Hi, people who own laser marking machines keep asking us for a way to mark round parts: pens, rings, tubes, lopsided handles. I want a tilting rotary axis with an 80 mm three-jaw chuck, about 1,500 a year. It should hold round parts from 3 to 55 mm on the outside and rings with bores from 30 to 60 mm. Parts weigh up to 1.5 kg with the spindle level, with their centre of mass up to 50 mm in front of the chuck and 20 mm off its axis. It should turn at 100 rpm and get there in a tenth of a second. Steps round a 50 mm part should be no coarser than 0.05 mm, and run-out at the jaws under 0.1 mm. The chuck points anywhere from straight up to level. That angle changes once per job and has to stay put when the power goes.

It sits under the lens, so 260 mm tall at most when upright, on a foot of 140 x 110 mm at most. People lift it in and out, so keep it under 5.5 kg with everything in the box. The tables have one pair of M5 threads 104 mm apart and a second pair 50 to 65 mm away from it, spaced 95 to 115 mm depending on the machine. The machine's driver is for a two-phase stepper: 24 V, 4 A a phase, 6,400 pulses a turn, with a GX16 four-pole socket about 1 m from the table. Customers also own other 80 mm chucks (55 mm recess, three M6 on a 66 mm circle), and those must fit. The room is dry, with some marking dust. Customers have no tools, so put in the box whatever they need to mount it and set it level.

We're a machining shop that makes its own chucks. I can spend 15,000 euros on tooling, and two people do the assembly. Aim for 260 euros to build.

**Design reasoning**

**What really loads it**

Marking puts no force on the part, so the loads come from weight, acceleration and the chuck key.

- Turning: a lopsided part needs 1.5 kg x 9.81 x 0.02 m = 0.29 N m. Chuck and part have about 0.0025 kg m² of inertia, and 100 rpm in 0.1 s is 105 rad/s², so 0.26 N m more. Total 0.55 N m.
- Key: 140 N on each end of a 105 mm bar gives 2 x 140 x 0.0525 = 15 N m. I take 40 N m as the worst abuse. This is by far the largest load.

**Where the chuck can stand**

A head that swings between two plates is stiff and can be clamped on both sides. If the chuck also swung between them, the gap would have to pass open jaws, about 90 mm across. The 8 mm plates would then stand on the table screws, which are 52 mm from the middle. So only the housing and the motor, 57 mm square, go between the plates, 62 mm apart, and the chuck stays in front of them. The plates' heads have a radius of 39.5 mm round the pivot and the chuck flange starts at 40.5 mm, which leaves 1 mm.

The motor's tail sets the pivot's height. It ends 105 mm from the pivot, and the corner of its cable hood sweeps to hypot(104, 37.5) = 110.6 mm. The base's upper face is at 113 mm.

| Choice | Taken | What loses, and why |
|---|---|---|
| Tilt | by hand, two lock screws | a second motor of 1.06 kg brings 4.7 kg to 5.8 kg, and costs a driver |
| Support | two plates | one arm has half the locking friction |
| Spindle drive | direct | a reducer adds cost and backlash, and neither torque nor step size needs it |
| Chuck carried by | its own spindle | on an 8 mm motor shaft, a 15 N m key bends at 32 x 15,000 / (π x 8³) = 298 MPa |
| Frame | milled aluminium plate | die-casting dies would use up the tooling money; iron for base, plates and housing adds about 2.2 kg and breaks the mass limit |

**Keeping the key's force off the motor**

The spindle is 17 mm thick. At its 16.8 mm waist, 40 N m gives 86 MPa. Its keyed and tapped end would see about 115 MPa alone, and there the flange clamped round it shares the load. C45 yields above 300 MPa. It runs in a 6003 and a 6903 bearing with centres 20 mm apart, so the same 40 N m puts 2 kN on each. The smaller one's static rating is about 2.3 kN, so 40 N m is a limit and not a working value. The heaviest part loads the front bearing with only about 160 N.

The front bearing lies between a shoulder and a circlip with 0.15 mm of float. A wave washer behind the rear one pushes everything forward with 80 N. With the chuck upright, chuck, part and spindle weigh about 32 N, so the play stays closed.

The motor is a 57 mm stepper with 2 N m holding and 1 N m running torque, against 0.55 N m needed. A 38.1 mm recess centres it. An Oldham coupling takes up to 0.2 mm of offset. Its second tenon is milled on the spindle, 6.03 mm wide for a light press in the disc, so there is no backlash. Nothing has to be tightened inside the housing.

**Holding the tilt**

With the spindle level, part and chuck pull down with 14.7 N x 0.149 m + 14.3 N x 0.074 m, and the motor gives back 0.70 N m. That leaves 2.6 N m.

An M5 screw on each side passes through an arc slot of 25 mm radius into the housing. At 2.5 kN each and friction of 0.1, the plates against the housing hold 2 x 2,500 x 0.1 x 0.025 = 12.5 N m. Friction under the heads can double that. The slot's ends are the stops, 1.5° past upright and 45° past level.

**The chuck**

A 9-tooth pinion turns a 30-tooth scroll with a 5 mm spiral, so one turn of the key moves the jaws 1.5 mm. The spiral climbs at about 3° or less, well under the friction angle, so the grip stays when the key comes out. At 15 N m the key puts in 94 J a turn. Shared by three jaws over 1.5 mm that is 21 kN each without losses. I expect about a fifth, 4 kN, still to be tested.

No single jaw shape covers the range. The fitted set grips small parts by its noses and bores by its steps. A second set has its steps the other way round for larger outsides. Each set is ground under load in its own chuck, for the run-out.

**Materials and processes**

| Pieces | Material | Process, and what it asks |
|---|---|---|
| Base, side plates | 6061-T6 | milled from plate; plain outlines |
| Housing | 6061-T6 | turned with its trunnions, then milled and bored; bearing seats open to the front |
| Chuck flange, cover | 6061-T6 | turned from bar |
| Chuck body | cast iron | cored casting, machined and ground |
| Scroll, pinions | 16MnCr5 | turned, milled, case hardened, ground |
| Jaws, two sets | 42CrMo4 | milled, hardened through, ground; teeth 2.5 mm thick are too thin for a deep case |
| Spindle, key shank and bar | C45 | turned or sawn, ground; the shank is hardened |
| Spacer, pinion retainers | 11SMnPb30 | turned |
| Key spring | spring steel | coiled from wire |
| Cable hood, level body | ABS | moulded in two small tools |

Motor, bearings, coupling hub and disc, washers, disc springs, circlip, plug, vials, hex keys and screws are bought.

**Cable and box**

One 6 mm four-core cable, a little over 1.5 m long, leaves a hood on the motor that squeezes its jacket by 0.6 mm as strain relief. It ends in a GX16-4 plug rated 5 A a contact, for 4 A. The box holds the second jaws, the chuck key, hex keys of 4, 5 and 6 mm, four M5 x 20 screws and a small spirit level. With the spindle level, the motor's upper side is free to lay the level on.

**Assembly and service**

1. Fill the chuck: scroll from the back, pinions through the wall, then retainers and cover from the back. Wind in the jaws in order.
2. Lay the clamping washer in the flange and bolt the flange to the chuck.
3. Press the bearings on the spindle, with their spacer between them. Lay the wave washer in the housing, push the spindle in from the front and snap in the circlip. Clamp the coupling hub on the motor's shaft, put on the disc and plug the motor in.
4. Slide the plates onto the trunnions. Screw the base to the dowelled plate, then to the other one with a 0.1 mm feeler against the housing. Take the feeler out and screw a disc spring and its washer to the end of each trunnion.
5. Fit the chuck with one M8 screw through its bore.

To fit another 80 mm chuck, undo that screw and change the chuck on the flange at the bench. That takes 5 and 6 mm hex keys. Customers have no tools, so both are in the box. The 6 mm one has a T-handle and is 100 mm long, because the screw's socket ends 60 mm below the tops of the jaws. It's the only tool in the box that the model doesn't show.

**Against the brief**

| Target | Verdict |
|---|---|
| Outside 3 to 55 mm | met, 2 to 22 mm, then 22 to 42 and 41 to 61 mm on the second set's two steps. The outer one lies 19.5 mm behind the nose; 1 mm further back, it would miss 42 to 43 mm, where the jaws are past the point at which two teeth of each bear |
| Bores 30 to 60 mm | met, 25 to 70 mm |
| 1.5 kg, 100 rpm in 0.1 s | met by working, 0.55 of 1 N m |
| Steps of 0.05 mm or finer | met, 360° / 6,400 at 25 mm radius = 0.025 mm |
| Run-out under 0.1 mm | to be tested; the flange's spigot, 54.98 h7 in 55 H7, can add 0.08 mm by its play and 0.03 mm by its position, so that fit must get closer first |
| Upright to level, held without power | met, with 1.5° and 45° to spare; 12.5 N m against 2.6 N m |
| 260 mm tall | met, 121 + 99 + 16 = 236 mm |
| Foot 140 x 110 mm | met, 125 x 97 mm |
| 5.5 kg | met, 4.7 kg estimated |
| Table, driver, plug | met, slots for 104 mm and, 48 to 70 mm away, for 92 to 116 mm; 4 A; 1.5 m of cable for 1 m. The socket's pin order has to be asked |
| Other 80 mm chucks | met if their bore passes the screw's 13 mm head; the two hex keys are in the box |
| 260 euros, 15,000 euros of tooling | not costed, which must be done before release; direct drive, hand tilt and milled plates serve both |
| 1,500 a year, two people | not shown; the assembly has to be timed |

Weak spots, all still open:

- There is no encoder or brake. The most lopsided part twists the motor's field by about 0.17°, or 0.07 mm at 25 mm radius, and the spindle turns freely without power. The buyer has to say whether he needs a closed-loop motor or a brake.
- A key turned in line with the pivot puts its 15 N m into the tilt lock. With the loaded head's 2.6 N m that makes 17.6 N m. The lock's 12.5 N m and the disc springs' 4.1 N m (see below) don't cover that, so larger lock screws must be worked out. Until then, turn the chuck so that the key stands square to the pivot.
- At 40 N m the pinions' 6 mm pilots see about 750 MPa, an estimate to be tested. The core of 16MnCr5 yields at about 600 MPa, so they have to get thicker.
- A push of more than 80 N on the chuck moves it back 0.15 mm. With the chuck upright and the heaviest part in it, about 50 N is enough. A stronger wave washer would raise both.
- The tilt has no scale. One could be engraved on a plate's head.
- The tilt is stiff to move. Raising the loaded head takes about 70 N at the chuck's face, or 110 N if the friction is 0.2. Is that too much for the users? I have to ask.
- With the spindle level, the motor reaches 47 mm past the base's edge. Whether every machine has that room is a question for the buyer.
- Only their shields keep dust out of the spindle's bearings. Sealed ones (2RS) of the same size should replace them.

**Keeping the head off fingers**

With only the lock screws to hold it, the loaded head would drop with its 2.6 N m as soon as they are loose. So a disc spring on the end of each trunnion, 35.5 mm across, presses its plate onto the housing. An M6 screw pulls a washer down on a step of the trunnion, which leaves the spring pressed by 0.7 mm. There it gives 780 N, of which bending the plate onto the housing takes about 30 N. At a friction of 0.1:

- Plates against the housing: 2 x 750 N x 0.1 x 0.01775 m = 2.7 N m.
- Springs' inner rims against the washers: 2 x 780 N x 0.1 x 0.00915 m = 1.4 N m.

Together they hold 4.1 N m, and still 3.2 N m with both plates 0.2 mm too thin and the steps at their limit. These faces are left dry.

design.py (build123d, millimetres) builds the pieces and their assembly, and ends with product, the parts list, where each made piece names the folder of its shop programs. Its other words: bodies: what moves as one, the first standing still; joins: how the copies of a body hold; joints: a tree, each at 0 in the pose drawn; after: joints that move first; holds_by: the pair that keeps a setting, or hand, or load; lifted: off the floor for this move; stops: copies that meet at the end of a range; couples: gears, screws, belts and cables; cables: drawn only; order: each copy with the way it comes from, and how far; show: about six seconds of the product at work; stands: false if it is held, hung or bolted down; mounted: what a wall, door or bench holds; comes_out: pulls right out; beside: lies by the product; in_place: wound, tied or threaded where it sits; carries: the load of its use; yearly: how many are made in a year; spec: the ratings, loads, sizes and flows of such a product; drives: what moves each axis; tools: tool points with their payload; tolerances: datums, sizes and fits that matter, by piece. Part 1 of 2:

FILE: design.py
"""Tilting rotary axis with an 80 mm three-jaw scroll chuck, for laser marking machines, with its kit."""

from math import acos, asin, atan, cos, degrees, hypot, pi, radians, sin, sqrt, tan

from build123d import *


# General
EDGE = 0.5  # chamfer of edges and lead-ins
BREAK = 0.3  # small chamfer
DRILL_POINT, JIG_POINT = 140, 118  # carbide and HSS drills
THREADS = {3: (0.5, 2.5, 3.4), 4: (0.7, 3.3, 4.5), 5: (0.8, 4.2, 5.5), 6: (1, 5, 6.6), 8: (1.25, 6.8, 9)}  # pitch, tap drill, clearance hole
CAP_HEADS = {3: (5.5, 2.5), 4: (7, 3), 5: (8.5, 4), 6: (10, 5), 8: (13, 6)}  # ISO 4762: head, socket
UP = (Align.CENTER, Align.CENTER, Align.MIN)
DOWN = (Align.CENTER, Align.CENTER, Align.MAX)

# Base plate
BASE_W, BASE_H, BASE_T = 125, 97, 8
TABLE_SLOT_W = 5.8  # ISO 273 coarse for the M5 table screws; kept this narrow so that their bare heads seat
OPEN_SLOT_AT, OPEN_SLOT_END = 79, 46
SHUT_SLOT_AT, SHUT_SLOT_ENDS = 52, (9, 31)
FOOT_SCREWS, FOOT_DOWELS = (14, 83), (30, 72)  # along the foot of a side plate
FOOT_HOLE_D, FOOT_SINK_D, FOOT_SINK, FOOT_THREAD = 5.8, 10, 5.4, 11  # ISO 273 coarse, so that the near plate can follow the drum
DOWEL_D, DOWEL_L, DOWEL_HOLE, DOWEL_PRESS, DOWEL_PLAY = 4, 12, 7.5, 0.02, 0.04
DOWEL_SLOT_L = 5.5  # takes up any error in the dowels' pitch

# Side plates
PLATE_T, PLATE_GAP = 8, 62
PIVOT_Z, PIVOT_TO_BASE = 58, 113
HEAD_R, HEAD_FLAT = 39.5, 32.5
CHIN_R, CHIN_ANGLE = 100, 41  # the arc from the head to the straight edge
NOTCH_END, NOTCH_R, SLOPE_END = 61.5, 3.5, 101
PLATE_HOLE_D, PLATE_HOLE_X = 11, 101
TRUNNION_D, TRUNNION_PLAY = 20, 0.04
LOCK_R, TILT_ENDS = 25, (-1.5, 135)
LOCK_SLOT_W, LOCK_SINK_W, LOCK_SINK, LOCK_THREAD = 5.3, 10.5, 5, 10.2
TILT_SPRING_D, TILT_SPRING_ID, TILT_SPRING_T, TILT_SPRING_H = 35.5, 18.3, 0.9, 1.3  # 2.05 high free; holds the head while the lock screws are loose
TILT_SPIGOT_D, TILT_WASHER_D, TILT_WASHER_T, TILT_THREAD = 18, 22, 2, 11
TILT_SEAT = PLATE_GAP / 2 + PLATE_T + TILT_SPRING_H  # the washer stops here, which sets the spring's force
FRAME_SCREW_L = 12

# Spindle housing; stations run along the spindle from the pivot, positive toward the chuck
DRUM_W = PLATE_GAP - 0.1
DRUM_FRONT, DRUM_BACK = 34, -29
BEARING_D = 17
FRONT_OD, FRONT_W, FRONT_LANDS, FRONT_BALL_D = 35, 10, (22.8, 29), 4.8  # 6003-2Z, held both ways
REAR_OD, REAR_W, REAR_LANDS, REAR_BALL_D = 30, 7, (21.2, 26), 3.5  # 6903-2Z, free to slide
REAR_BEARING, SPACER_L, SPACER_BORE = 1.5, 11.5, 17.2
FRONT_BEARING = REAR_BEARING + REAR_W + SPACER_L
END_FLOAT = 0.15  # from the front bearing to its shoulder, once the wave washer is overcome
WAVE_OD, WAVE_ID, WAVE_T, WAVE_H = 29.6, 24.7, 0.5, 1.5
WAVE_SEAT, WAVE_SEAT_D, WAVE_SEAT_T = REAR_BEARING - WAVE_H, 24, 2
CLIP_AT = FRONT_BEARING + FRONT_W
CLIP_T, CLIP_GROOVE_D, CLIP_GROOVE_W = 1.5, 37, 1.6  # DIN 472
CLIP_LUG, CLIP_BACK, CLIP_HOLE, CLIP_GAP = 5.4, 3.4, 2.5, 6.8
COUPLING_ROOM_D = 30
PILOT_RECESS = 2  # centres the NEMA 23 pilot
MOTOR_THREAD = 8.5

# Stepper motor, NEMA 23
MOTOR_W, MOTOR_L, MOTOR_PITCH, MOTOR_HOLE_D = 57, 76, 47.14, 5
MOTOR_FLANGE, MOTOR_FRONT_CAP, MOTOR_REAR_CAP = 5, 10, 11
MOTOR_FACE_W, MOTOR_YOKE_D, MOTOR_EDGE_R = 36, 58, 1.5
PILOT_D, PILOT_H, PILOT_PLAY = 38.1, 1.6, 0.03
SHAFT_D, SHAFT_L, SHAFT_FLAT, SHAFT_FLAT_L = 8, 20.6, 3.5, 15
ROTOR_D, AIR_GAP, SLOT_D, POLES, POLE_W = 35, 0.15, 49, 8, 6
COIL_T, COIL_R, COIL_H, COIL_ROOM = 3, 19.5, 3.5, 4.5
MOTOR_BEARING_D, MOTOR_BEARING_W, MOTOR_CAP_FLOOR, ROTOR_SHOULDER_D = 22, 7, 1.2, 11
MOTOR_WAVE = (21.7, 17, 0.2, 0.9)  # outside, inside, strip, height
TIE_AT, TIE_D, TIE_HEAD_D, TIE_HEAD_H = (24.5, 14), 3, 5.5, 2.5
LEAD_WINDOW_W = 9
MOTOR_SCREW_L = 12
STACK_L = MOTOR_L - MOTOR_FRONT_CAP - MOTOR_REAR_CAP

# Cable hood
HOOD_AT, HOOD_L, HOOD_W, HOOD_H, HOOD_WALL = 58, 17, 29, 9, 2  # from the motor's face
HOOD_CROWN, HOOD_SHOULDER_R, HOOD_CORNER_R, DRAFT = 1.2, 4.5, 1.5, 1
HOOD_SCREW_X, HOOD_SCREW_Y, HOOD_WELL_D, HOOD_FLOOR, HOOD_THREAD = 12.8, 10.2, 6, 2.5, 6.5
HOOD_BOSS_D, HOOD_BOSS_H, HOOD_BOSS_LEAN = 11, 0.6, 3
CABLE_D, CORE_D = 6, 1.3
CABLE_GRIP = 0.6  # the hood squeezes the jacket onto the motor
SMALL_SCREW_L = 8

# Spindle, coupling and flange
COLLAR_D = 21
SEAT_D = 17.01  # k6 for the bearings' bores
NOSE_END, WAIST_D, SLIP = 47, 16.8, 0.02
KEY_W, KEY_L, KEY_AT, KEY_IN_SHAFT, KEY_IN_HUB = 5, 12, 39, 3, 2.3  # DIN 6885
CENTRE_SCREW_L, CENTRE_THREAD = 16, 14
WASHER_D, WASHER_ID, WASHER_T = 23, 8.4, 4  # DIN 6340, hardened
OLDHAM_D, OLDHAM_HUB_L, DISC_L, DISC_BORE = 25, 10, 9.5, 10  # Oldham coupling, size 25
TENON_W, TENON_H = 6, 4  # fits the slots of that size's disc
SPINDLE_TENON_W = TENON_W + 0.03  # a light press in the disc, so that the drive has no backlash
TENON_GAP = 1.2  # takes up the motor's tolerance on the length of its shaft
PINCH_AT, PINCH_SEAT, PINCH_SINK_D, PINCH_SLIT, PINCH_SCREW_L = 8.2, 3, 6, 1, 10  # the hub's clamp
FLANGE_BACK, FLANGE_T, NECK_D, NECK_L = 40.5, 8.5, 30, 7.5
FLANGE_NOSE_D = 24  # bears on the front bearing's inner ring
SPIGOT_H, WASHER_RECESS_D, WASHER_RECESS = 3, 24, 4.5
FLANGE_SINK_D, FLANGE_SINK, CHUCK_SCREW_L = 11, 6, 12
CHUCK_BACK = FLANGE_BACK + FLANGE_T
OLDHAM_AT = DRUM_BACK + SHAFT_L - SHAFT_FLAT_L  # the hub stops where the shaft's flat ends
DISC_AT = OLDHAM_AT + OLDHAM_HUB_L
COLLAR_BACK = DISC_AT + DISC_L + TENON_GAP

# Chuck body, K11-80 mounting: recess 55, three M6 on 66; heights run from its back
CHUCK_D, CHUCK_L, CHUCK_BORE, CHUCK_EDGE = 80, 50, 16, 0.8
RECESS_D, RECESS_L, BOLT_CIRCLE, BOLT_ANGLE, BOLT_THREAD = 55, 3.5, 66, 30, 11
CHUCK_TURN = 38
HUB_D, HUB_END, POCKET_D, POCKET_FLOOR = 30, 7, 54.5, 37.3
JAW_SLOT_W, JAW_SLOT_DEPTH, RIB_GAP, RIB_TOP, RIB_H = 12, 16, 7, 3, 7
PINION_Z, PINION_ANGLE, PINION_D, PINION_MOUTH_D = 20.5, 60, 22, 26
PINION_PILOT_D, PINION_PILOT_SEAT = 6, 10.7
RETAINER_AT, RETAINER_END, RETAINER_THREAD = (33, 9.6), 30, 9
RETAINER_D, RETAINER_SUNK, RETAINER_HEAD_L, RETAINER_SLOT = 3.2, 0.5, 6, (0.6, 1.4)
COVER_T, COVER_CIRCLE, COVER_THREAD, SLEEVE_D, NOTCH_W = 3, 24, 6.5, 35, 7
RUN = 0.06  # running play on a diameter or width
DOT_D, DOT_DEPTH, DOT_PITCH = 2, 0.3, 3.5
SLOT_DOTS_AT = (34, 10)

# Scroll and pinions; radii are from the chuck's axis
SCROLL_D, SCROLL_FACE, SCROLL_LAND = 54.2, 37.2, 29
SPIRAL_PITCH, SPIRAL_START, SPIRAL_ARCS, RIDGE_W, RIDGE_H = 5, 14.5, (1, 14), 2.3, 3  # arcs of 60 degrees; the ridge ends before the rim thins it
MODULE, SCROLL_TEETH, PINION_TEETH, FACE_W = 1.8, 30, 9, 7  # straight bevel gears
PRESSURE_ANGLE, ADDENDUM, DEDENDUM, BACKLASH, ROOT_R = 32, 0.85, 1.05, 0.2, 0.5
PINION_TIP, PINION_NOSE = 11.3, 18.5
PINION_HEAD, PINION_END = 29.5, 38.4
PINION_GROOVE_D, PINION_GROOVE_W = 15.6, 3.4
SQUARE, SQUARE_DEPTH, SQUARE_DRILLED, SQUARE_MOUTH_D, SQUARE_TURN = 8, 8, 9, 13, 45
CONE_ANGLE = atan(PINION_TEETH / SCROLL_TEETH)
CONE_L = MODULE * hypot(SCROLL_TEETH, PINION_TEETH) / 2

# Jaws; lengths run from the nose, heights from the chuck's face
JAW_L, JAW_W, JAW_WEB, JAW_SOLE = 32, JAW_SLOT_W - RUN, 5, -12.5
JAW_GROOVE_PLAY = 0.1
JAW_STEPS, INSIDE_RISERS, OUTSIDE_RISERS = (4, 10, 16), (11.5, 22), (10, 19.5)
JAW_RISE = JAW_STEPS[1] - JAW_STEPS[0]
INSIDE_RISER_R, OUTSIDE_RISER_R = (12.5, 23), (22, 31.5)
NOSE_W, NOSE_L, NOSE_GROOVES, NOSE_GROOVE_DEPTH = 1.6, 3, (3.5, 8, 12.5), 1.5
SERRATIONS, SERRATION_W, SERRATION_DEPTH = (0, 3), 1.5, 0.7
JAW_TEETH, TOOTH_W, TOOTH_H, TOOTH_R = 5, 2.5, 3, (29, 14)  # inner and outer flank clear the spiral at every radius
JAW_OPEN, JAW_RANGE = 8, (1, 16)

# Chuck key
SHANK_D, SHANK_L, STEP_D, STEP_L = 12, 26, 10.2, 8
SPRING_SEAT_D, SPRING_SEAT_L = 10.7, 1.6  # holds the closed end coil; the others run free
TIP_L, TIP_CHAMFER, TIP_PLAY = 10, 2, 0.15
BAR_D, BAR_L, BAR_AT, BAR_PRESS = 6, 105, 6.5, 0.025
SPRING_WIRE, SPRING_D, SPRING_L, SPRING_COILS = 0.8, 12, 22, 4

# Hex keys and table screws
HEX_AF, HEX_LONG, HEX_SHORT, HEX_R = 4, 64, 20, 5
FLANGE_HEX = (5, 80, 28, 6)  # the same sizes of the key for the chuck screws
TABLE_SCREW_L = 20

# Spirit level
LEVEL_W, LEVEL_L, LEVEL_TOP_W, LEVEL_SIDE, LEVEL_T, LEVEL_CORNER_R = 39, 49.5, 16, 15, 3, 1.5
VIAL_D, VIAL_L, VIAL_Z, VIAL_PLAY, VIAL_MARKS = 8, 30, 4.6, 0.2, (5, 6.5)
CROSS_VIAL_Y, LONG_VIAL_Y = 8, 30.4
CRADLE_WALL, CRADLE_ROOT_R, WINDOW_L, WINDOW_Z = 1.7, 0.7, 26, 6.2
LEVEL_HOLE_AT, LEVEL_HOLE_D, LEVEL_SINK_D = (10.8, 18.5), 3, 5.2

# Plug GX16-4 and cable tie
INSERT_D, INSERT_L, CONTACT_CIRCLE, CONTACT_D, PIN_D = 12.8, 12, 7.6, 2.6, 1.5
RING_D, RING_AT, RING_L, RING_THREAD = 19, 11, 8, 16
KNURL_LINES, KNURL_ANGLE, KNURL_DEPTH = 24, 30, 0.45
SHELL_D, SHELL_CAP_D, SHELL_CAP_AT, SHELL_END = 14, 15, 24, 33
CLAMP_D, CLAMP_W, CLAMP_L, PLUG_L = 10.5, 16, 5, 40
TIE_BUNDLE, STRAP_W, STRAP_T, STRAP_HEAD, STRAP_TAIL = 19, 3.6, 1.2, 5.5, 45


def polar(radius, angle):
    """A point in the plane, the angle in degrees."""
    return Vector(radius * cos(radians(angle)), radius * sin(radians(angle)))


def point_length(d, point=DRILL_POINT):
    """Length of a drill's point."""
    return d / 2 / tan(radians(point / 2))


def drill_depth(size, depth):
    """Depth of the full tap drill under a thread."""
    return depth + 1.6 * THREADS[size][0]


def turned(*outline):
    """A solid of revolution about Z from (radius, z) corners."""
    with BuildPart() as solid:
        with BuildSketch(Plane.XZ):
            Polygon(*outline, align=None)
        revolve(axis=Axis.Z)
    return solid.part


def drilled_hole(d, depth, point=DRILL_POINT):
    """A blind hole from z = 0 down, with the drill's point."""
    return turned((0, 0), (0, -depth - point_length(d, point)), (d / 2, -depth), (d / 2, 0))


def tapped_hole(size, depth, drilled=None):
    """A blind tapped hole from z = 0 down."""
    core, drilled = THREADS[size][1], drilled or drill_depth(size, depth)
    return turned((0, 0), (0, -drilled - point_length(core)), (core / 2, -drilled), (core / 2, -depth), (size / 2, -depth), (size / 2, 0))


def rim(part, radius, z):
    """The circular edges of that radius at that height."""
    return [e for e in part.edges().filter_by(GeomType.CIRCLE) if abs(e.radius - radius) < 1e-3 and abs(e.center().Z - z) < 1e-3]


# Frame

FOOT_Y = (PLATE_GAP + PLATE_T) / 2
FOOT_SCREW_HOLES = [(side * FOOT_Y, at) for side in (-1, 1) for at in FOOT_SCREWS]
DOWEL_ROUND, DOWEL_SLOT = [(FOOT_Y, at) for at in FOOT_DOWELS]


def base_outline():
    with BuildSketch() as outline:
        Rectangle(BASE_W, BASE_H, align=(Align.CENTER, Align.MIN))
        with Locations((-BASE_W / 2, OPEN_SLOT_AT), (BASE_W / 2, OPEN_SLOT_AT)):
            SlotCenterToCenter(BASE_W - 2 * OPEN_SLOT_END, TABLE_SLOT_W, mode=Mode.SUBTRACT)
        with Locations(*[(side * SHUT_SLOT_AT, sum(SHUT_SLOT_ENDS) / 2) for side in (-1, 1)]):
            SlotCenterToCenter(SHUT_SLOT_ENDS[1] - SHUT_SLOT_ENDS[0], TABLE_SLOT_W, rotation=90, mode=Mode.SUBTRACT)
    return outline.sketch


def dowel_slot():
    with BuildSketch() as slot:
        with Locations(DOWEL_SLOT):
            SlotOverall(DOWEL_SLOT_L, DOWEL_D + DOWEL_PLAY, rotation=90)
    return slot.sketch


def make_base_plate():
    """The face that lies on the table is on top; on the other, the table slots keep their full edges under the screws' heads."""
    with BuildPart() as base:
        Box(BASE_W, BASE_H, BASE_T, align=(Align.CENTER, Align.MIN, Align.MIN))
        with Locations(*[(x, y, BASE_T) for x, y in FOOT_SCREW_HOLES]):
            CounterBoreHole(FOOT_HOLE_D / 2, FOOT_SINK_D / 2, FOOT_SINK)
        with Locations(DOWEL_ROUND):
            Hole((DOWEL_D + DOWEL_PLAY) / 2)
        extrude(dowel_slot(), amount=BASE_T, mode=Mode.SUBTRACT)
        chamfer(base.edges().group_by(Axis.Z)[0], BREAK)
        extrude(base_outline(), amount=BASE_T, mode=Mode.INTERSECT)
        chamfer(base.edges().group_by(Axis.Z)[-1], BREAK)
    return base.part


def plate_outline():
    """About the pivot, the foot toward +x."""
    bottom, top, flat = -PIVOT_Z, BASE_H - PIVOT_Z, sqrt(HEAD_R**2 - HEAD_FLAT**2)
    centre, chin = polar(CHIN_R - HEAD_R, CHIN_ANGLE), polar(-HEAD_R, CHIN_ANGLE)
    corner = (centre.X - sqrt(CHIN_R**2 - (centre.Y - bottom) ** 2), bottom)
    with BuildSketch() as outline:
        with BuildLine():
            Polyline(corner, (PIVOT_TO_BASE, bottom), (PIVOT_TO_BASE, top), (SLOPE_END, top), (NOTCH_END, 0), (HEAD_R, 0))
            RadiusArc((HEAD_R, 0), (flat, HEAD_FLAT), -HEAD_R)
            Line((flat, HEAD_FLAT), (-flat, HEAD_FLAT))
            RadiusArc((-flat, HEAD_FLAT), chin, -HEAD_R)
            RadiusArc(chin, corner, -CHIN_R)
        make_face()
        fillet([v for v in outline.vertices() if abs(v.Y) < 1e-6], NOTCH_R)
    return outline.sketch


def arc_slot(width):
    with BuildSketch() as slot:
        SlotArc(Edge.make_circle(LOCK_R, start_angle=180 - TILT_ENDS[1], end_angle=180 - TILT_ENDS[0]), width)
    return slot.sketch


def make_near_side_plate():
    """The outer face is on top."""
    with BuildPart() as plate:
        extrude(plate_outline(), amount=PLATE_T)
        Hole(TRUNNION_D / 2)
        with Locations((PLATE_HOLE_X, 0)):
            Hole(PLATE_HOLE_D / 2)
        extrude(arc_slot(LOCK_SLOT_W), amount=PLATE_T, mode=Mode.SUBTRACT)
        extrude(Pos(0, 0, PLATE_T) * arc_slot(LOCK_SINK_W), amount=-LOCK_SINK, mode=Mode.SUBTRACT)
        faces = plate.edges().group_by(Axis.Z)
        chamfer([e for e in faces[0] + faces[-1] if e.center().X < PIVOT_TO_BASE - EDGE], BREAK)
        with Locations(*[Location((PIVOT_TO_BASE, at - PIVOT_Z, PLATE_T / 2), (0, 90, 0)) for at in FOOT_SCREWS]):
            add(tapped_hole(5, FOOT_THREAD), mode=Mode.SUBTRACT)
    return plate.part


def make_far_side_plate():
    """It alone is dowelled to the base; the near plate takes its place from the drum and its trunnion."""
    with BuildPart() as plate:
        add(make_near_side_plate())
        mirror(about=Plane.XZ, mode=Mode.REPLACE)
        with Locations(*[Location((PIVOT_TO_BASE, PIVOT_Z - at, PLATE_T / 2), (0, 90, 0)) for at in FOOT_DOWELS]):
            add(drilled_hole(DOWEL_D - DOWEL_PRESS, DOWEL_HOLE, JIG_POINT), mode=Mode.SUBTRACT)
            Cone(0, DOWEL_D / 2 + BREAK, DOWEL_D / 2 + BREAK, align=DOWN, mode=Mode.SUBTRACT)
    return plate.part


# Head

FRONT_SHOULDER = FRONT_BEARING - END_FLOAT


def make_spindle_housing():
    """The pivot runs along Y, the spindle along Z."""
    half, end, trunnion, spigot = DRUM_W / 2, PLATE_GAP / 2 + PLATE_T - EDGE, (TRUNNION_D - TRUNNION_PLAY) / 2, TILT_SPIGOT_D / 2
    with BuildPart() as drum:
        with BuildSketch():
            Polygon((0, 0), (HEAD_R, 0), (HEAD_R, half - EDGE), (HEAD_R - EDGE, half), (trunnion, half),
                    (trunnion, end - EDGE), (trunnion - EDGE, end), (spigot, end),
                    (spigot, TILT_SEAT - BREAK), (spigot - BREAK, TILT_SEAT), (0, TILT_SEAT), align=None)
            mirror(about=Plane.XZ)
        revolve(axis=Axis.Y)
        split(bisect_by=Plane.XY.offset(DRUM_FRONT), keep=Keep.BOTTOM)
        split(bisect_by=Plane.XY.offset(DRUM_BACK), keep=Keep.TOP)
        with Locations((0, 0, DRUM_FRONT)):
            CounterBoreHole(WAVE_SEAT_D / 2, FRONT_OD / 2, DRUM_FRONT - FRONT_SHOULDER)
            Hole(REAR_OD / 2, DRUM_FRONT - WAVE_SEAT)
        with Locations((0, 0, DRUM_BACK)):
            Cylinder(COUPLING_ROOM_D / 2, WAVE_SEAT - WAVE_SEAT_T - DRUM_BACK, align=UP, mode=Mode.SUBTRACT)
            Cylinder(PILOT_D / 2, PILOT_RECESS, align=UP, mode=Mode.SUBTRACT)
        with Locations((0, 0, CLIP_AT + CLIP_T)):
            Cylinder(CLIP_GROOVE_D / 2, CLIP_GROOVE_W, align=DOWN, mode=Mode.SUBTRACT)
        chamfer(rim(drum, FRONT_OD / 2, DRUM_FRONT) + rim(drum, REAR_OD / 2, FRONT_SHOULDER) + rim(drum, PILOT_D / 2, DRUM_BACK), EDGE)
        with Locations(Location((0, 0, DRUM_BACK), (180, 0, 0))):
            with GridLocations(MOTOR_PITCH, MOTOR_PITCH, 2, 2):
                add(tapped_hole(4, MOTOR_THREAD), mode=Mode.SUBTRACT)
        with Locations(*[Location((0, side * half, LOCK_R), (-side * 90, 0, 0)) for side in (-1, 1)]):
            add(tapped_hole(5, LOCK_THREAD), mode=Mode.SUBTRACT)
        with Locations(*[Location((0, side * TILT_SEAT, 0), (-side * 90, 0, 0)) for side in (-1, 1)]):
            add(tapped_hole(6, TILT_THREAD), mode=Mode.SUBTRACT)
    return drum.part


def make_spindle():
    """At its stations; the keyway faces +X, in line with the tenon that is the coupling's second hub."""
    tail_end, seat, nose, waist = COLLAR_BACK - TENON_H, SEAT_D / 2, (BEARING_D - SLIP) / 2, WAIST_D / 2
    with BuildPart() as spindle:
        with BuildSketch(Plane.XZ):
            Polygon((0, tail_end), (COLLAR_D / 2, tail_end), (COLLAR_D / 2, REAR_BEARING), (seat, REAR_BEARING), (seat, REAR_BEARING + REAR_W),
                    (waist, REAR_BEARING + REAR_W + EDGE), (waist, FRONT_BEARING - EDGE), (seat, FRONT_BEARING), (seat, CLIP_AT), (nose, CLIP_AT),
                    (nose, NOSE_END - EDGE), (nose - EDGE, NOSE_END), (0, NOSE_END), align=None)
        revolve(axis=Axis.Z)
        with Locations((0, 0, NOSE_END)):
            add(tapped_hole(8, CENTRE_THREAD), mode=Mode.SUBTRACT)
        with BuildSketch(Plane.YZ.offset(BEARING_D / 2 - KEY_IN_SHAFT)):
            with Locations((0, KEY_AT)):
                SlotOverall(KEY_L, KEY_W, rotation=90)
        extrude(amount=KEY_W, mode=Mode.SUBTRACT)
        with Locations(*[(0, side * (SPINDLE_TENON_W + COLLAR_D) / 2, tail_end) for side in (-1, 1)]):
            Box(2 * COLLAR_D, COLLAR_D, TENON_H, align=UP, mode=Mode.SUBTRACT)
        chamfer(spindle.edges().group_by(Axis.Z)[0].filter_by(Axis.X), EDGE)
    return spindle.part


def make_bearing_spacer():
    with BuildPart() as spacer:
        Cylinder(COLLAR_D / 2, SPACER_L, align=UP)
        Hole(SPACER_BORE / 2)
        chamfer(spacer.edges().filter_by(GeomType.CIRCLE), BREAK)
    return spacer.part


PINCH = Location((-PINCH_AT, PINCH_SEAT, OLDHAM_HUB_L / 2), (-90, 0, 0))


def make_coupling_hub():
    """Its tenon runs along Y; a screw across the slit clamps the D bore on the motor's shaft."""
    with BuildPart() as hub:
        with BuildSketch():
            Circle(OLDHAM_D / 2)
            Circle(SHAFT_D / 2, mode=Mode.SUBTRACT)
            with Locations((SHAFT_FLAT, 0)):
                Rectangle(SHAFT_D / 2, SHAFT_D, align=(Align.MIN, Align.CENTER))
            Rectangle(OLDHAM_D, PINCH_SLIT, align=(Align.MAX, Align.CENTER), mode=Mode.SUBTRACT)
        extrude(amount=OLDHAM_HUB_L + TENON_H)
        with Locations(*[(side * (TENON_W + OLDHAM_D) / 2, 0, OLDHAM_HUB_L) for side in (-1, 1)]):
            Box(OLDHAM_D, 2 * OLDHAM_D, TENON_H, align=UP, mode=Mode.SUBTRACT)
        with Locations(PINCH):
            Cylinder(PINCH_SINK_D / 2, OLDHAM_D, align=UP, mode=Mode.SUBTRACT)
            Cylinder(THREADS[3][2] / 2, PINCH_SEAT, align=DOWN, mode=Mode.SUBTRACT)
            Cylinder(3 / 2, OLDHAM_D, align=DOWN, mode=Mode.SUBTRACT)
    return hub.part


def make_coupling_disc():
    """It slides on two crossed tenons, so the motor's shaft may stand 0.2 off the spindle's line."""
    with BuildPart() as disc:
        Cylinder(OLDHAM_D / 2, DISC_L, align=UP)
        Hole(DISC_BORE / 2)
        Box(TENON_W, 2 * OLDHAM_D, TENON_H, align=UP, mode=Mode.SUBTRACT)
        with Locations((0, 0, DISC_L)):
            Box(2 * OLDHAM_D, TENON_W, TENON_H, align=DOWN, mode=Mode.SUBTRACT)
    return disc.part


DRIVE_ANGLE = PINION_ANGLE  # of key, tenon and flat, from jaw 1
FLANGE_NOSE = CLIP_AT - CHUCK_BACK
FLANGE_HOLES = [polar(BOLT_CIRCLE / 2, BOLT_ANGLE - DRIVE_ANGLE + 120 * k) for k in range(3)]


def make_chuck_flange():
    """The face that bears on the chuck is on z = 0; the keyway faces +X."""
    neck_end = -FLANGE_T - NECK_L
    with BuildPart() as flange:
        Cylinder(CHUCK_D / 2, FLANGE_T, align=DOWN)
        Cylinder((RECESS_D - SLIP) / 2, SPIGOT_H, align=UP)
        Cylinder(NECK_D / 2, -neck_end, align=DOWN)
        Cylinder(FLANGE_NOSE_D / 2, -FLANGE_NOSE, align=DOWN)
        with Locations((0, 0, SPIGOT_H)):
            CounterBoreHole(BEARING_D / 2, WASHER_RECESS_D / 2, WASHER_RECESS)
        chamfer(rim(flange, CHUCK_D / 2, 0) + rim(flange, CHUCK_D / 2, -FLANGE_T) + rim(flange, (RECESS_D - SLIP) / 2, SPIGOT_H)
                + rim(flange, NECK_D / 2, neck_end) + rim(flange, BEARING_D / 2, FLANGE_NOSE), EDGE)
        with Locations(*[Location((at.X, at.Y, -FLANGE_T), (180, 0, 0)) for at in FLANGE_HOLES]):
            CounterBoreHole(THREADS[6][2] / 2, FLANGE_SINK_D / 2, FLANGE_SINK)
        Box(BEARING_D / 2 + KEY_IN_HUB, KEY_W, 2 * CHUCK_L, align=(Align.MIN, Align.CENTER, Align.CENTER), mode=Mode.SUBTRACT)
    return flange.part


# Chuck

PINION_AXES = [Rot(0, 0, PINION_ANGLE + 120 * k) * Location((0, 0, PINION_Z), (0, 90, 0)) for k in range(3)]
RETAINER_HOLES = [Vector(*RETAINER_AT).rotate(Axis.Z, PINION_ANGLE + 120 * k) for k in range(3)]
BOLT_HOLES = [polar(BOLT_CIRCLE / 2, BOLT_ANGLE + 120 * k) for k in range(3)]
COVER_HOLES = [polar(COVER_CIRCLE / 2, 120 * k) for k in range(3)]
SLOT_DOTS = [Vector(SLOT_DOTS_AT[0] - dot * DOT_PITCH, SLOT_DOTS_AT[1], CHUCK_L).rotate(Axis.Z, 120 * k) for k in range(3) for dot in range(k + 1)]


def make_chuck_body():
    outer, mouth = CHUCK_D / 2, (PINION_MOUTH_D - PINION_D) / 2
    with BuildPart() as body:
        Cylinder(outer, CHUCK_L, align=UP)
        Cylinder(RECESS_D / 2, RECESS_L, align=UP, mode=Mode.SUBTRACT)
        Cylinder(POCKET_D / 2, POCKET_FLOOR, align=UP, mode=Mode.SUBTRACT)
        with Locations((0, 0, HUB_END)):
            Cylinder((HUB_D - RUN) / 2, POCKET_FLOOR - HUB_END, align=UP)
        Hole(CHUCK_BORE / 2)
        chamfer(rim(body, outer, 0) + rim(body, outer, CHUCK_L), CHUCK_EDGE)
        chamfer(rim(body, RECESS_D / 2, 0) + rim(body, (HUB_D - RUN) / 2, HUB_END), EDGE)
        for k in range(3):  # jaw slots with their guide ribs
            with BuildSketch(Plane.YZ.rotated((0, 0, 120 * k))):
                with Locations((0, CHUCK_L)):
                    Rectangle(JAW_SLOT_W, 2 * JAW_SLOT_DEPTH)
                with Locations(*[(side * (RIB_GAP + JAW_SLOT_W) / 2, CHUCK_L - RIB_TOP - RIB_H / 2) for side in (-1, 1)]):
                    Rectangle(JAW_SLOT_W, RIB_H, mode=Mode.SUBTRACT)
            extrude(amount=CHUCK_D, mode=Mode.SUBTRACT)
        with Locations(*PINION_AXES):
            add(turned((0, SLEEVE_D / 2), (PINION_D / 2, SLEEVE_D / 2), (PINION_D / 2, outer - mouth), (PINION_MOUTH_D / 2, outer), (0, outer)), mode=Mode.SUBTRACT)
            with Locations((0, 0, HUB_D / 2)):
                add(drilled_hole(PINION_PILOT_D, HUB_D / 2 - PINION_PILOT_SEAT, JIG_POINT), mode=Mode.SUBTRACT)
        with Locations(*[Location(at, (180, 0, 0)) for at in RETAINER_HOLES]):
            add(tapped_hole(4, RETAINER_THREAD, RETAINER_END), mode=Mode.SUBTRACT)
        with Locations(*[Location(at, (180, 0, 0)) for at in BOLT_HOLES]):
            add(tapped_hole(6, BOLT_THREAD), mode=Mode.SUBTRACT)
        with Locations(*[Location((at.X, at.Y, HUB_END), (180, 0, 0)) for at in COVER_HOLES]):
            add(tapped_hole(3, COVER_THREAD), mode=Mode.SUBTRACT)
        with Locations(*SLOT_DOTS):
            add(drilled_hole(DOT_D, DOT_DEPTH), mode=Mode.SUBTRACT)
    return body.part


def spiral(k, out=0):
    """Arc k of the ridge's middle line, moved outward by out: its centre, a corner of a hexagon, and its radius."""
    return polar(SPIRAL_PITCH / 6, 60 * k + 120), SPIRAL_START + SPIRAL_PITCH * (k + 0.5) / 6 + out


def spiral_point(k, out=0):
    """Where arc k begins."""
    centre, radius = spiral(k, out)
    return centre + polar(radius, 60 * k)


def ridge_outline():
    with BuildSketch() as ridge:
        with BuildLine():
            for out in (-RIDGE_W / 2, RIDGE_W / 2):
                for k in range(*SPIRAL_ARCS):
                    CenterArc(*spiral(k, out), 60 * k, 60)
            for k in SPIRAL_ARCS:
                Line(spiral_point(k, -RIDGE_W / 2), spiral_point(k, RIDGE_W / 2))
        make_face()
    return ridge.sketch


def on_cone(along, out):
    """A point of the mesh, along the pitch line from the apex and out modules toward the scroll: from the chuck's axis, from the pinion's."""
    rise = out * MODULE * along / CONE_L
    return along * cos(CONE_ANGLE) - rise * sin(CONE_ANGLE), along * sin(CONE_ANGLE) + rise * cos(CONE_ANGLE)


VEE_SLOPE = CONE_ANGLE + atan((pi * MODULE / 4 + BACKLASH / 4) / tan(radians(PRESSURE_ANGLE)) / CONE_L)  # where a gap's flanks would meet


def scroll_outline():
    """The turned blank, as (radius, z)."""
    toe, heel = on_cone(CONE_L - FACE_W, -ADDENDUM), on_cone(CONE_L, -ADDENDUM)
    rise = (SCROLL_D / 2 - BREAK) * heel[1] / heel[0]
    return [(HUB_D / 2, SCROLL_FACE), (HUB_D / 2, SCROLL_LAND), (toe[0] - 1, SCROLL_LAND), (toe[0], PINION_Z + toe[1]),
            (SCROLL_D / 2 - BREAK, PINION_Z + rise), (SCROLL_D / 2, PINION_Z + rise + EDGE), (SCROLL_D / 2, SCROLL_FACE)]


def make_scroll():
    """At its height in the body; the spiral grows anticlockwise, so a key turned clockwise closes the jaws."""
    flank = radians(PRESSURE_ANGLE)
    root = Plane((0, 0, PINION_Z), x_dir=(0, -1, 0), z_dir=(cos(VEE_SLOPE), 0, sin(VEE_SLOPE)))
    with BuildPart() as gap:
        with BuildSketch(root.offset(SLEEVE_D / 2)) as vee:
            Polygon((0, 0), (FACE_W * tan(flank), FACE_W), (-FACE_W * tan(flank), FACE_W), align=None)
            fillet(vee.vertices().sort_by(Axis.Y)[0], ROOT_R)
        extrude(amount=2 * FACE_W)
    with BuildPart() as scroll:
        add(turned(*scroll_outline()))
        with BuildSketch(Plane.XY.offset(SCROLL_FACE)):
            Circle(SCROLL_D)
            add(ridge_outline(), mode=Mode.SUBTRACT)
        extrude(amount=-RIDGE_H, mode=Mode.SUBTRACT)
        with PolarLocations(0, SCROLL_TEETH):
            add(gap.part, mode=Mode.SUBTRACT)
    return scroll.part


def pinion_flank():
    """One side of a tooth gap on the back cone, as (across, out from the pitch line): the root's corner, then three points of the involute."""
    pitch_r, pressure = CONE_L * tan(CONE_ANGLE), radians(PRESSURE_ANGLE)
    points = []
    for out in (-0.6, 0.2, ADDENDUM + 0.25):
        radius = pitch_r + out * MODULE
        roll = acos(pitch_r * cos(pressure) / radius)
        angle = (pi * MODULE + BACKLASH) / 4 / pitch_r + tan(roll) - roll - tan(pressure) + pressure
        points.append((radius * sin(angle), radius * cos(angle) - pitch_r))
    return [(points[0][0] - 0.1, -DEDENDUM * MODULE), *points]


def pinion_outline():
    """The turned blank, as (radius, distance from the chuck's axis)."""
    pilot, head, groove = (PINION_PILOT_D - RUN) / 2, (PINION_D - RUN) / 2, RETAINER_AT[0] - PINION_GROOVE_W / 2
    teeth = [on_cone(along, out)[::-1] for along, out in ((CONE_L - FACE_W, ADDENDUM), (CONE_L, ADDENDUM), (CONE_L, -1.2))]
    return [(0, PINION_TIP), (pilot - BREAK, PINION_TIP), (pilot, PINION_TIP + BREAK), (pilot, PINION_NOSE),
            (pilot + teeth[0][1] - PINION_NOSE, teeth[0][1]), *teeth, (teeth[-1][0], PINION_HEAD),
            (head - BREAK, PINION_HEAD), (head, PINION_HEAD + BREAK), (head, groove), (PINION_GROOVE_D / 2, groove), (PINION_GROOVE_D / 2, groove + PINION_GROOVE_W),
            (head, groove + PINION_GROOVE_W), (head, PINION_END - CHUCK_EDGE), (head - CHUCK_EDGE, PINION_END), (0, PINION_END)]


def make_pinion():
    """The apex of its cones is the origin; a tooth gap faces +X."""
    pitch_line = Plane((0, 0, 0), x_dir=(0, -1, 0), z_dir=(sin(CONE_ANGLE), 0, cos(CONE_ANGLE)))
    with BuildPart() as gap:
        for along in (CONE_L - FACE_W - 1, CONE_L + EDGE):
            right = [Vector(*p) * (along / CONE_L) for p in pinion_flank()]
            left = [Vector(-p.X, p.Y) for p in right]
            with BuildSketch(pitch_line.offset(along)):
                with BuildLine():
                    Polyline(left[1], left[0], right[0], right[1])
                    ThreePointArc(*right[1:])
                    Polyline(right[3], right[3] + (0, 1), left[3] + (0, 1), left[3])
                    ThreePointArc(*left[:0:-1])
                make_face()
        loft(ruled=True)
    with BuildPart() as pinion:
        add(turned(*pinion_outline()))
        with PolarLocations(0, PINION_TEETH):
            add(gap.part, mode=Mode.SUBTRACT)
        with Locations((0, 0, PINION_END)):
            add(drilled_hole(SQUARE, SQUARE_DRILLED), mode=Mode.SUBTRACT)
            Cone(0, SQUARE_MOUTH_D / 2, SQUARE_MOUTH_D / 2, align=DOWN, mode=Mode.SUBTRACT)
        with BuildSketch(Plane.XY.offset(PINION_END)):
            Rectangle(SQUARE, SQUARE, rotation=SQUARE_TURN)
        extrude(amount=-SQUARE_DEPTH, mode=Mode.SUBTRACT)
    return pinion.part


RETAINER_L = RETAINER_END - RETAINER_SUNK


def make_pinion_retainer():
    """A slotted M4 screw whose long pin lies in the pinion's groove and seats on the floor of its hole."""
    with BuildPart() as pin:
        Cylinder(4 / 2, RETAINER_HEAD_L, align=DOWN)
        Cylinder(RETAINER_D / 2, RETAINER_L, align=DOWN)
        chamfer(rim(pin, 4 / 2, 0) + rim(pin, RETAINER_D / 2, -RETAINER_L), BREAK)
        Box(2 * RETAINER_D, *RETAINER_SLOT, align=DOWN, mode=Mode.SUBTRACT)
    return pin.part


SLEEVE_END = SCROLL_LAND - 0.1
SINK_D = 6.8  # for ISO 10642 M3


def make_chuck_cover():
    """At its height in the body; the sleeve keeps the scroll up and straddles the pinions' pilots."""
    with BuildPart() as cover:
        with Locations((0, 0, HUB_END)):
            Cylinder(SCROLL_D / 2, COVER_T, align=DOWN)
            Cylinder(SLEEVE_D / 2, SLEEVE_END - HUB_END, align=UP)
            Cylinder(HUB_D / 2, SLEEVE_END - HUB_END, align=UP, mode=Mode.SUBTRACT)
        Hole(CHUCK_BORE / 2)
        with Locations(*[Rot(0, 0, PINION_ANGLE + 120 * k) * Pos(0, 0, PINION_Z - NOTCH_W / 2) for k in range(3)]):
            Box(SLEEVE_D, NOTCH_W, SLEEVE_END, align=(Align.MIN, Align.CENTER, Align.MIN), mode=Mode.SUBTRACT)
        with Locations(*[Location((at.X, at.Y, HUB_END - COVER_T), (180, 0, 0)) for at in COVER_HOLES]):
            CounterSinkHole(THREADS[3][2] / 2, SINK_D / 2, COVER_T, 90)
    return cover.part


def jaw_outline():
    with BuildSketch() as outline:
        Polygon((0, -NOSE_W / 2), (NOSE_L, -JAW_W / 2), (JAW_L, -JAW_W / 2), (JAW_L, JAW_W / 2), (NOSE_L, JAW_W / 2), (0, NOSE_W / 2), align=None)
    return outline.sketch


def jaw_risers(inside):
    """Centre and radius of each gripping step, and the height that it rises from."""
    if inside:
        return [(x - r, r, z) for x, r, z in zip(INSIDE_RISERS, INSIDE_RISER_R, JAW_STEPS[1::-1])]
    return [(x - r, r, z) for x, r, z in zip(OUTSIDE_RISERS, OUTSIDE_RISER_R, JAW_STEPS)]


TOOTH_ASIDE = SPIRAL_PITCH / (2 * pi)  # the spiral's centre of curvature


def tooth_places(number):
    """Each jaw's teeth lie a third of a pitch further out."""
    return [SPIRAL_START - JAW_OPEN + SPIRAL_PITCH * (k + (number - 1) / 3 - 0.5) for k in range(JAW_TEETH)]


def jaw_teeth(number):
    """Crescents that run in the spiral's groove."""
    with BuildSketch() as tooth:
        with Locations((TOOTH_W / 2 - TOOTH_R[1], TOOTH_ASIDE)):
            Circle(TOOTH_R[1])
        with Locations((-TOOTH_W / 2 - TOOTH_R[0], TOOTH_ASIDE)):
            Circle(TOOTH_R[0], mode=Mode.SUBTRACT)
        Rectangle(JAW_L, JAW_W, mode=Mode.INTERSECT)
    with BuildSketch() as teeth:
        with Locations(*[(x, 0) for x in tooth_places(number)]):
            add(tooth.sketch)
        add(jaw_outline(), mode=Mode.INTERSECT)
    return teeth.sketch


def jaw_dots(number):
    """On the floor of a guide groove, from its outer end."""
    return [Location((JAW_L - (dot + 1) * DOT_PITCH, JAW_WEB / 2, -RIB_TOP - RIB_H / 2), (-90, 0, 0)) for dot in range(number)]


def jaw(number, inside):
    with BuildPart() as part:
        extrude(Pos(0, 0, JAW_SOLE) * jaw_outline(), amount=JAW_STEPS[-1] - JAW_SOLE)
        for centre, radius, z in jaw_risers(inside):
            for deeper, low, high in [(0, 0, JAW_L), *[(SERRATION_DEPTH, at, SERRATION_W) for at in SERRATIONS]]:
                with BuildSketch(Plane.XY.offset(z + low)):
                    with Locations((centre, 0)):
                        if inside:
                            Rectangle(2 * JAW_L, 2 * JAW_W, align=(Align.MIN, Align.CENTER))
                            Circle(radius - deeper, mode=Mode.SUBTRACT)
                        else:
                            Circle(radius + deeper)
                extrude(amount=high, mode=Mode.SUBTRACT)
        chamfer([e for _, radius, z in jaw_risers(inside) for e in rim(part, radius, z + JAW_RISE)], EDGE)
        with Locations(*[(0, side * (JAW_WEB + JAW_W) / 2, -RIB_TOP - RIB_H / 2) for side in (-1, 1)]):  # guide grooves
            Box(2 * JAW_L, JAW_W, RIB_H + JAW_GROOVE_PLAY, mode=Mode.SUBTRACT)
        with Locations(*jaw_dots(number)):
            add(drilled_hole(DOT_D, DOT_DEPTH, JIG_POINT), mode=Mode.SUBTRACT)
        if inside:
            with Locations(*[Location((0, 0, z), (0, 45, 0)) for z in NOSE_GROOVES]):
                Box(NOSE_GROOVE_DEPTH * sqrt(2), JAW_W, NOSE_GROOVE_DEPTH * sqrt(2), mode=Mode.SUBTRACT)
        extrude(Pos(0, 0, JAW_SOLE) * jaw_teeth(number), amount=TOOTH_H, dir=(0, 0, -1))
    return part.part


def make_jaw_1():
    return jaw(1, inside=True)


def make_jaw_2():
    return jaw(2, inside=True)


def make_jaw_3():
    return jaw(3, inside=True)


def make_spare_jaw_1():
    return jaw(1, inside=False)


def make_spare_jaw_2():
    return jaw(2, inside=False)


def make_spare_jaw_3():
    return jaw(3, inside=False)


# Cable hood: it stands on z = 0, and the cable leaves its face at x = 0 toward -x

HOOD_SCREWS = [(HOOD_SCREW_X, side * HOOD_SCREW_Y) for side in (-1, 1)]


def arch(width, height):
    """A round-topped door on y = 0, wider at its foot for draft."""
    lean = radians(2 * DRAFT)
    x, y = width / 2 * cos(lean), height - width / 2 * (1 - sin(lean))
    with BuildSketch() as door:
        with BuildLine():
            Polyline((x, y), (x + y * tan(lean), 0), (-x - y * tan(lean), 0), (-x, y))
            ThreePointArc((-x, y), (0, height), (x, y))
        make_face()
    return door.sketch


def hood_block(wall):
    """The hood's outside, or the room that lies wall inside it."""
    half, top = HOOD_W / 2 - wall, HOOD_H - wall
    foot = half + HOOD_H * tan(radians(DRAFT))
    with BuildPart() as block:
        with BuildSketch(Plane.YZ) as section:
            with BuildLine():
                Polyline((half, top - HOOD_CROWN), (foot, 0), (-foot, 0), (-half, top - HOOD_CROWN))
                ThreePointArc((-half, top - HOOD_CROWN), (0, top), (half, top - HOOD_CROWN))
            make_face()
            fillet(section.vertices().group_by(Axis.Y)[-1], HOOD_SHOULDER_R - wall)
        extrude(amount=HOOD_L)
        with BuildSketch():
            with Locations((HOOD_L / 2, 0)):
                Rectangle(HOOD_L - 2 * wall, 2 * HOOD_W)
        extrude(amount=2 * HOOD_H, taper=DRAFT, mode=Mode.INTERSECT)
        ends = block.faces().sort_by(Axis.X)
        fillet([e for e in ends[0].edges() + ends[-1].edges() if e.center().Z > EDGE], HOOD_CORNER_R - wall / 2)
    return block.part


def hood_outside():
    with BuildPart() as outside:
        add(hood_block(0))
        extrude(Plane.YZ.offset(-HOOD_BOSS_H).rotated((0, HOOD_BOSS_LEAN, 0)) * arch(HOOD_BOSS_D, (CABLE_D + HOOD_BOSS_D) / 2), amount=HOOD_WALL, dir=(1, 0, 0))
        with Locations(*[(x, y, HOOD_FLOOR) for x, y in HOOD_SCREWS]):
            Cone(HOOD_WELL_D / 2, HOOD_WELL_D / 2 + HOOD_H * tan(radians(DRAFT)), HOOD_H, align=UP, mode=Mode.SUBTRACT)
    return outside.part


def hood_room():
    with BuildPart() as room:
        add(hood_block(HOOD_WALL))
        with BuildSketch():  # screw bosses, joined to the corners
            with Locations(*[(HOOD_L, side * HOOD_W / 2) for side in (-1, 1)]):
                RectangleRounded(2 * (HOOD_L - HOOD_SCREW_X + HOOD_WELL_D / 2 + 1.2), HOOD_W - 2 * HOOD_SCREW_Y + HOOD_WELL_D + 2.4, HOOD_WELL_D / 2 + 1.2)
        extrude(amount=HOOD_H, taper=-DRAFT, mode=Mode.SUBTRACT)
        extrude(Plane.YZ.offset(-HOOD_WALL) * arch(CABLE_D, CABLE_D - CABLE_GRIP), amount=3 * HOOD_WALL)
        with Locations(*HOOD_SCREWS):
            Cylinder(THREADS[3][2] / 2, HOOD_FLOOR, align=UP)
    return room.part


def make_cable_hood():
    with BuildPart() as hood:
        add(hood_outside())
        add(hood_room(), mode=Mode.SUBTRACT)
    return hood.part


# Kit

def make_key_shank():
    """Its head is on z = 0, the square at the top."""
    length = SHANK_L + STEP_L + TIP_L
    with BuildPart() as shank:
        Cylinder(SHANK_D / 2, SHANK_L, align=UP)
        Cylinder(SPRING_SEAT_D / 2, SHANK_L + SPRING_SEAT_L, align=UP)
        Cylinder(STEP_D / 2, length, align=UP)
        chamfer(rim(shank, SHANK_D / 2, 0), CHUCK_EDGE)
        chamfer(rim(shank, SPRING_SEAT_D / 2, SHANK_L + SPRING_SEAT_L), 0.2)
        chamfer(rim(shank, STEP_D / 2, length), TIP_CHAMFER)
        with BuildSketch(Plane.XY.offset(length)):
            Circle(SHANK_D)
            Rectangle(SQUARE - TIP_PLAY, SQUARE - TIP_PLAY, mode=Mode.SUBTRACT)
        extrude(amount=-TIP_L, mode=Mode.SUBTRACT)
        with Locations(Location((0, 0, BAR_AT), (0, 90, 0))):
            Cylinder(BAR_D / 2, 2 * SHANK_D, mode=Mode.SUBTRACT)
    return shank.part


def make_key_bar():
    with BuildPart() as bar:
        Cylinder((BAR_D + BAR_PRESS) / 2, BAR_L)
        chamfer(bar.edges().filter_by(GeomType.CIRCLE), EDGE)
    return bar.part

def make_key_spring():
    """Its end coil grips the shank's seat; it throws the key out of the chuck when the hand lets go."""
    with BuildPart() as spring:
        Cylinder(SPRING_D / 2, SPRING_L, align=UP)
        Hole(SPRING_D / 2 - SPRING_WIRE)
    return spring.part


VIAL_SEATS = [Location((0, CROSS_VIAL_Y, 0), (0, 0, 90)), Location((0, LONG_VIAL_Y, 0))]
LEVEL_HOLES = [(side * LEVEL_HOLE_AT[0], LEVEL_HOLE_AT[1]) for side in (-1, 1)]


def tunnel(wall):
    """The room for a vial along Y, or the cradle that lies wall outside it."""
    width, length = VIAL_D + VIAL_PLAY + 2 * wall, VIAL_L + 2 * (BREAK + wall)
    with BuildPart() as solid:
        extrude(Plane.XZ * arch(width, VIAL_Z + width / 2), amount=length, both=True)
        with BuildSketch():
            Rectangle(2 * width, length)
        extrude(amount=2 * width, taper=DRAFT, mode=Mode.INTERSECT)
    return solid.part


def level_outside():
    with BuildPart() as outside:
        with BuildSketch() as plan:
            Polygon((-LEVEL_W / 2, 0), (LEVEL_W / 2, 0), (LEVEL_W / 2, LEVEL_SIDE), (LEVEL_TOP_W / 2, LEVEL_L),
                    (-LEVEL_TOP_W / 2, LEVEL_L), (-LEVEL_W / 2, LEVEL_SIDE), align=None)
            fillet(plan.vertices(), LEVEL_CORNER_R)
        extrude(amount=LEVEL_T, taper=DRAFT)
        with Locations(*VIAL_SEATS):
            add(tunnel(CRADLE_WALL))
        fillet(outside.faces().filter_by(Plane.XY).sort_by(Axis.Z)[-1].inner_wires()[0].edges(), CRADLE_ROOT_R)
        with BuildSketch(Plane.XY.offset(WINDOW_Z)):
            with Locations(*VIAL_SEATS):
                Rectangle(VIAL_D + 2 * CRADLE_WALL + EDGE, WINDOW_L)
        extrude(amount=VIAL_D, taper=-DRAFT, mode=Mode.SUBTRACT)
        with Locations(*[(x, y, LEVEL_T) for x, y in LEVEL_HOLES]):
            CounterSinkHole(LEVEL_HOLE_D / 2, LEVEL_SINK_D / 2, LEVEL_T, 90)
    return outside.part


def level_room():
    with BuildPart() as room:
        with Locations(*VIAL_SEATS):
            add(tunnel(0))
    return room.part


def make_level_body():
    with BuildPart() as level:
        add(level_outside())
        add(level_room(), mode=Mode.SUBTRACT)
    return level.part


def make_level_vial():
    with BuildPart() as vial:
        Cylinder(VIAL_D / 2, VIAL_L)
        for at in VIAL_MARKS:
            with BuildSketch(Plane.XY.offset(at), Plane.XY.offset(-at)):
                Circle(VIAL_D)
                Circle(VIAL_D / 2 - 0.2, mode=Mode.SUBTRACT)
            extrude(amount=0.2, both=True, mode=Mode.SUBTRACT)
    return vial.part


def make_hex_key(af=HEX_AF, long=HEX_LONG, short=HEX_SHORT, bend=HEX_R):
    with BuildPart() as key:
        with BuildLine() as path:
            FilletPolyline((-long, 0), (0, 0), (0, -short), radius=bend)
        with BuildSketch(Plane.YZ.offset(-long)):
            RegularPolygon(af / 2, 6, major_radius=False)
        sweep(path=path.line)
    return key.part


# Stepper motor: its face is on z = 0, the leads leave toward +X

def motor_section():
    with BuildSketch() as section:
        Circle(MOTOR_YOKE_D / 2)
        Rectangle(MOTOR_W, MOTOR_W, mode=Mode.INTERSECT)
        Rectangle(MOTOR_W, MOTOR_FACE_W)
        Rectangle(MOTOR_FACE_W, MOTOR_W)
        fillet(section.vertices(), MOTOR_EDGE_R)
    return section.sketch


TIE_PLACES = [Pos(Vector(*TIE_AT).rotate(Axis.Z, 90 * k)) for k in range(4)]
MOTOR_BEARINGS = (-MOTOR_BEARING_W - 1, MOTOR_CAP_FLOOR + MOTOR_WAVE[-1] - MOTOR_L)


def make_motor_front_cap():
    with BuildPart() as cap:
        with BuildSketch():
            RectangleRounded(MOTOR_W, MOTOR_W, 2 * MOTOR_EDGE_R)
            with GridLocations(MOTOR_PITCH, MOTOR_PITCH, 2, 2):
                Circle(MOTOR_HOLE_D / 2, mode=Mode.SUBTRACT)
        extrude(amount=-MOTOR_FLANGE)
        extrude(Pos(0, 0, -MOTOR_FLANGE) * motor_section(), amount=MOTOR_FLANGE - MOTOR_FRONT_CAP)
        Cylinder((PILOT_D - PILOT_PLAY) / 2, PILOT_H, align=UP)
        Hole(SHAFT_D / 2 + EDGE)
        with Locations((0, 0, -MOTOR_FRONT_CAP)):
            Cylinder(SLOT_D / 2, COIL_ROOM, align=UP, mode=Mode.SUBTRACT)
            Cylinder(MOTOR_BEARING_D / 2, MOTOR_FRONT_CAP + MOTOR_BEARINGS[0] + MOTOR_BEARING_W, align=UP, mode=Mode.SUBTRACT)
            with Locations(*TIE_PLACES):
                Cylinder(TIE_D / 2, MOTOR_FRONT_CAP - 2, align=UP, mode=Mode.SUBTRACT)
    return cap.part


def make_motor_stator():
    with BuildPart() as stack:
        with BuildSketch(Plane.XY.offset(-MOTOR_FRONT_CAP)):
            add(motor_section())
            Circle(SLOT_D / 2, mode=Mode.SUBTRACT)
            with PolarLocations(0, POLES):
                Rectangle(SLOT_D / 2 + 1, POLE_W, align=(Align.MIN, Align.CENTER))
            with PolarLocations(ROTOR_D / 2, POLES):  # pole shoes
                Rectangle(2 * (COIL_R - 1) - ROTOR_D, 2 * POLE_W)
            Circle(ROTOR_D / 2 + AIR_GAP, mode=Mode.SUBTRACT)
            with Locations(*TIE_PLACES):
                Circle(TIE_D / 2 + 0.1, mode=Mode.SUBTRACT)
        extrude(amount=-STACK_L)
    return stack.part


def make_motor_windings():
    """A coil on each pole; every other one belongs to the same phase."""
    with BuildPart() as coils:
        with BuildSketch(*[Plane.YZ.rotated((0, 0, 360 * k / POLES)).offset(COIL_R) for k in range(POLES)]):
            with Locations((0, -MOTOR_FRONT_CAP - STACK_L / 2)):
                RectangleRounded(POLE_W + 2 * COIL_T, STACK_L + 2 * COIL_T, COIL_T)
                Rectangle(POLE_W, STACK_L, mode=Mode.SUBTRACT)
        extrude(amount=COIL_H)
    return coils.part


def make_motor_rear_cap():
    face = MOTOR_REAR_CAP - MOTOR_L
    with BuildPart() as cap:
        extrude(Pos(0, 0, face) * motor_section(), amount=-MOTOR_REAR_CAP)
        with Locations((0, 0, face)):
            Cylinder(SLOT_D / 2, COIL_ROOM, align=DOWN, mode=Mode.SUBTRACT)
            Cylinder(MOTOR_BEARING_D / 2, MOTOR_REAR_CAP - MOTOR_CAP_FLOOR, align=DOWN, mode=Mode.SUBTRACT)
            Box(MOTOR_W, LEAD_WINDOW_W, COIL_ROOM, align=(Align.MIN, Align.CENTER, Align.MAX), mode=Mode.SUBTRACT)
        with Locations(*[place * Location((0, 0, -MOTOR_L), (180, 0, 0)) for place in TIE_PLACES]):
            CounterBoreHole(TIE_D / 2 + 0.1, TIE_HEAD_D / 2 + 0.1, TIE_HEAD_H)
        with Locations(*[Location((MOTOR_W / 2, y, -HOOD_AT - x), (0, 90, 0)) for x, y in HOOD_SCREWS]):
            add(tapped_hole(3, HOOD_THREAD), mode=Mode.SUBTRACT)
    return cap.part


def make_motor_rotor():
    with BuildPart() as rotor:
        with Locations((0, 0, SHAFT_L)):
            Cylinder((SHAFT_D - SLIP / 2) / 2, SHAFT_L - MOTOR_BEARINGS[1] - EDGE, align=DOWN)
        chamfer(rotor.edges().group_by(Axis.Z)[-1], EDGE)
        with Locations((0, 0, MOTOR_BEARINGS[0])):  # shoulders against both bearings
            Cylinder(ROTOR_SHOULDER_D / 2, MOTOR_BEARINGS[0] - MOTOR_BEARINGS[1] - MOTOR_BEARING_W, align=DOWN)
        with Locations((0, 0, -MOTOR_FRONT_CAP - STACK_L / 2)):
            Cylinder(ROTOR_D / 2 - 2, STACK_L - 1)  # magnets
            with Locations(*[(0, 0, (k - 1.5) * STACK_L / 4) for k in range(4)]):
                Cylinder(ROTOR_D / 2, STACK_L / 4 - 1)
        with Locations((SHAFT_FLAT, 0, SHAFT_L)):
            Box(SHAFT_D, SHAFT_D, SHAFT_FLAT_L, align=(Align.MIN, Align.CENTER, Align.MAX), mode=Mode.SUBTRACT)
    return rotor.part


def make_motor_bearings():
    with BuildPart() as bearings:
        with Locations(*[(0, 0, z) for z in MOTOR_BEARINGS]):
            add(plain_ring(MOTOR_BEARING_D, SHAFT_D + 2 * SLIP, MOTOR_BEARING_W))
    return bearings.part


def make_motor_tie_screws():
    with BuildPart() as screws:
        with Locations(*[at * Pos(0, 0, -MOTOR_L) for at in TIE_PLACES]):
            Cylinder(TIE_HEAD_D / 2, TIE_HEAD_H, align=UP)
            Cylinder(TIE_D / 2, MOTOR_L - 3, align=UP)
            with PolarLocations(0, 2, angular_range=180):
                Box(TIE_D, 0.8, 1.5, align=UP, mode=Mode.SUBTRACT)
    return screws.part


# Plug GX16-4: its front end is on z = 0

def make_plug_insert():
    with BuildPart() as insert:
        Cylinder(INSERT_D / 2, INSERT_L, align=UP)
        chamfer(rim(insert, INSERT_D / 2, 0), EDGE)
        with PolarLocations(CONTACT_CIRCLE / 2, 4, start_angle=45):
            Hole(CONTACT_D / 2)
        with Locations((0, INSERT_D / 2)):  # keyway
            Hole(1)
    return insert.part


def make_plug_contacts():
    with BuildPart() as contacts:
        with Locations((0, 0, 1)):
            with PolarLocations(CONTACT_CIRCLE / 2, 4, start_angle=45):
                Cylinder(CONTACT_D / 2, INSERT_L + 2, align=UP)
                Cylinder(PIN_D / 2, INSERT_L - 2, align=UP, mode=Mode.SUBTRACT)
    return contacts.part
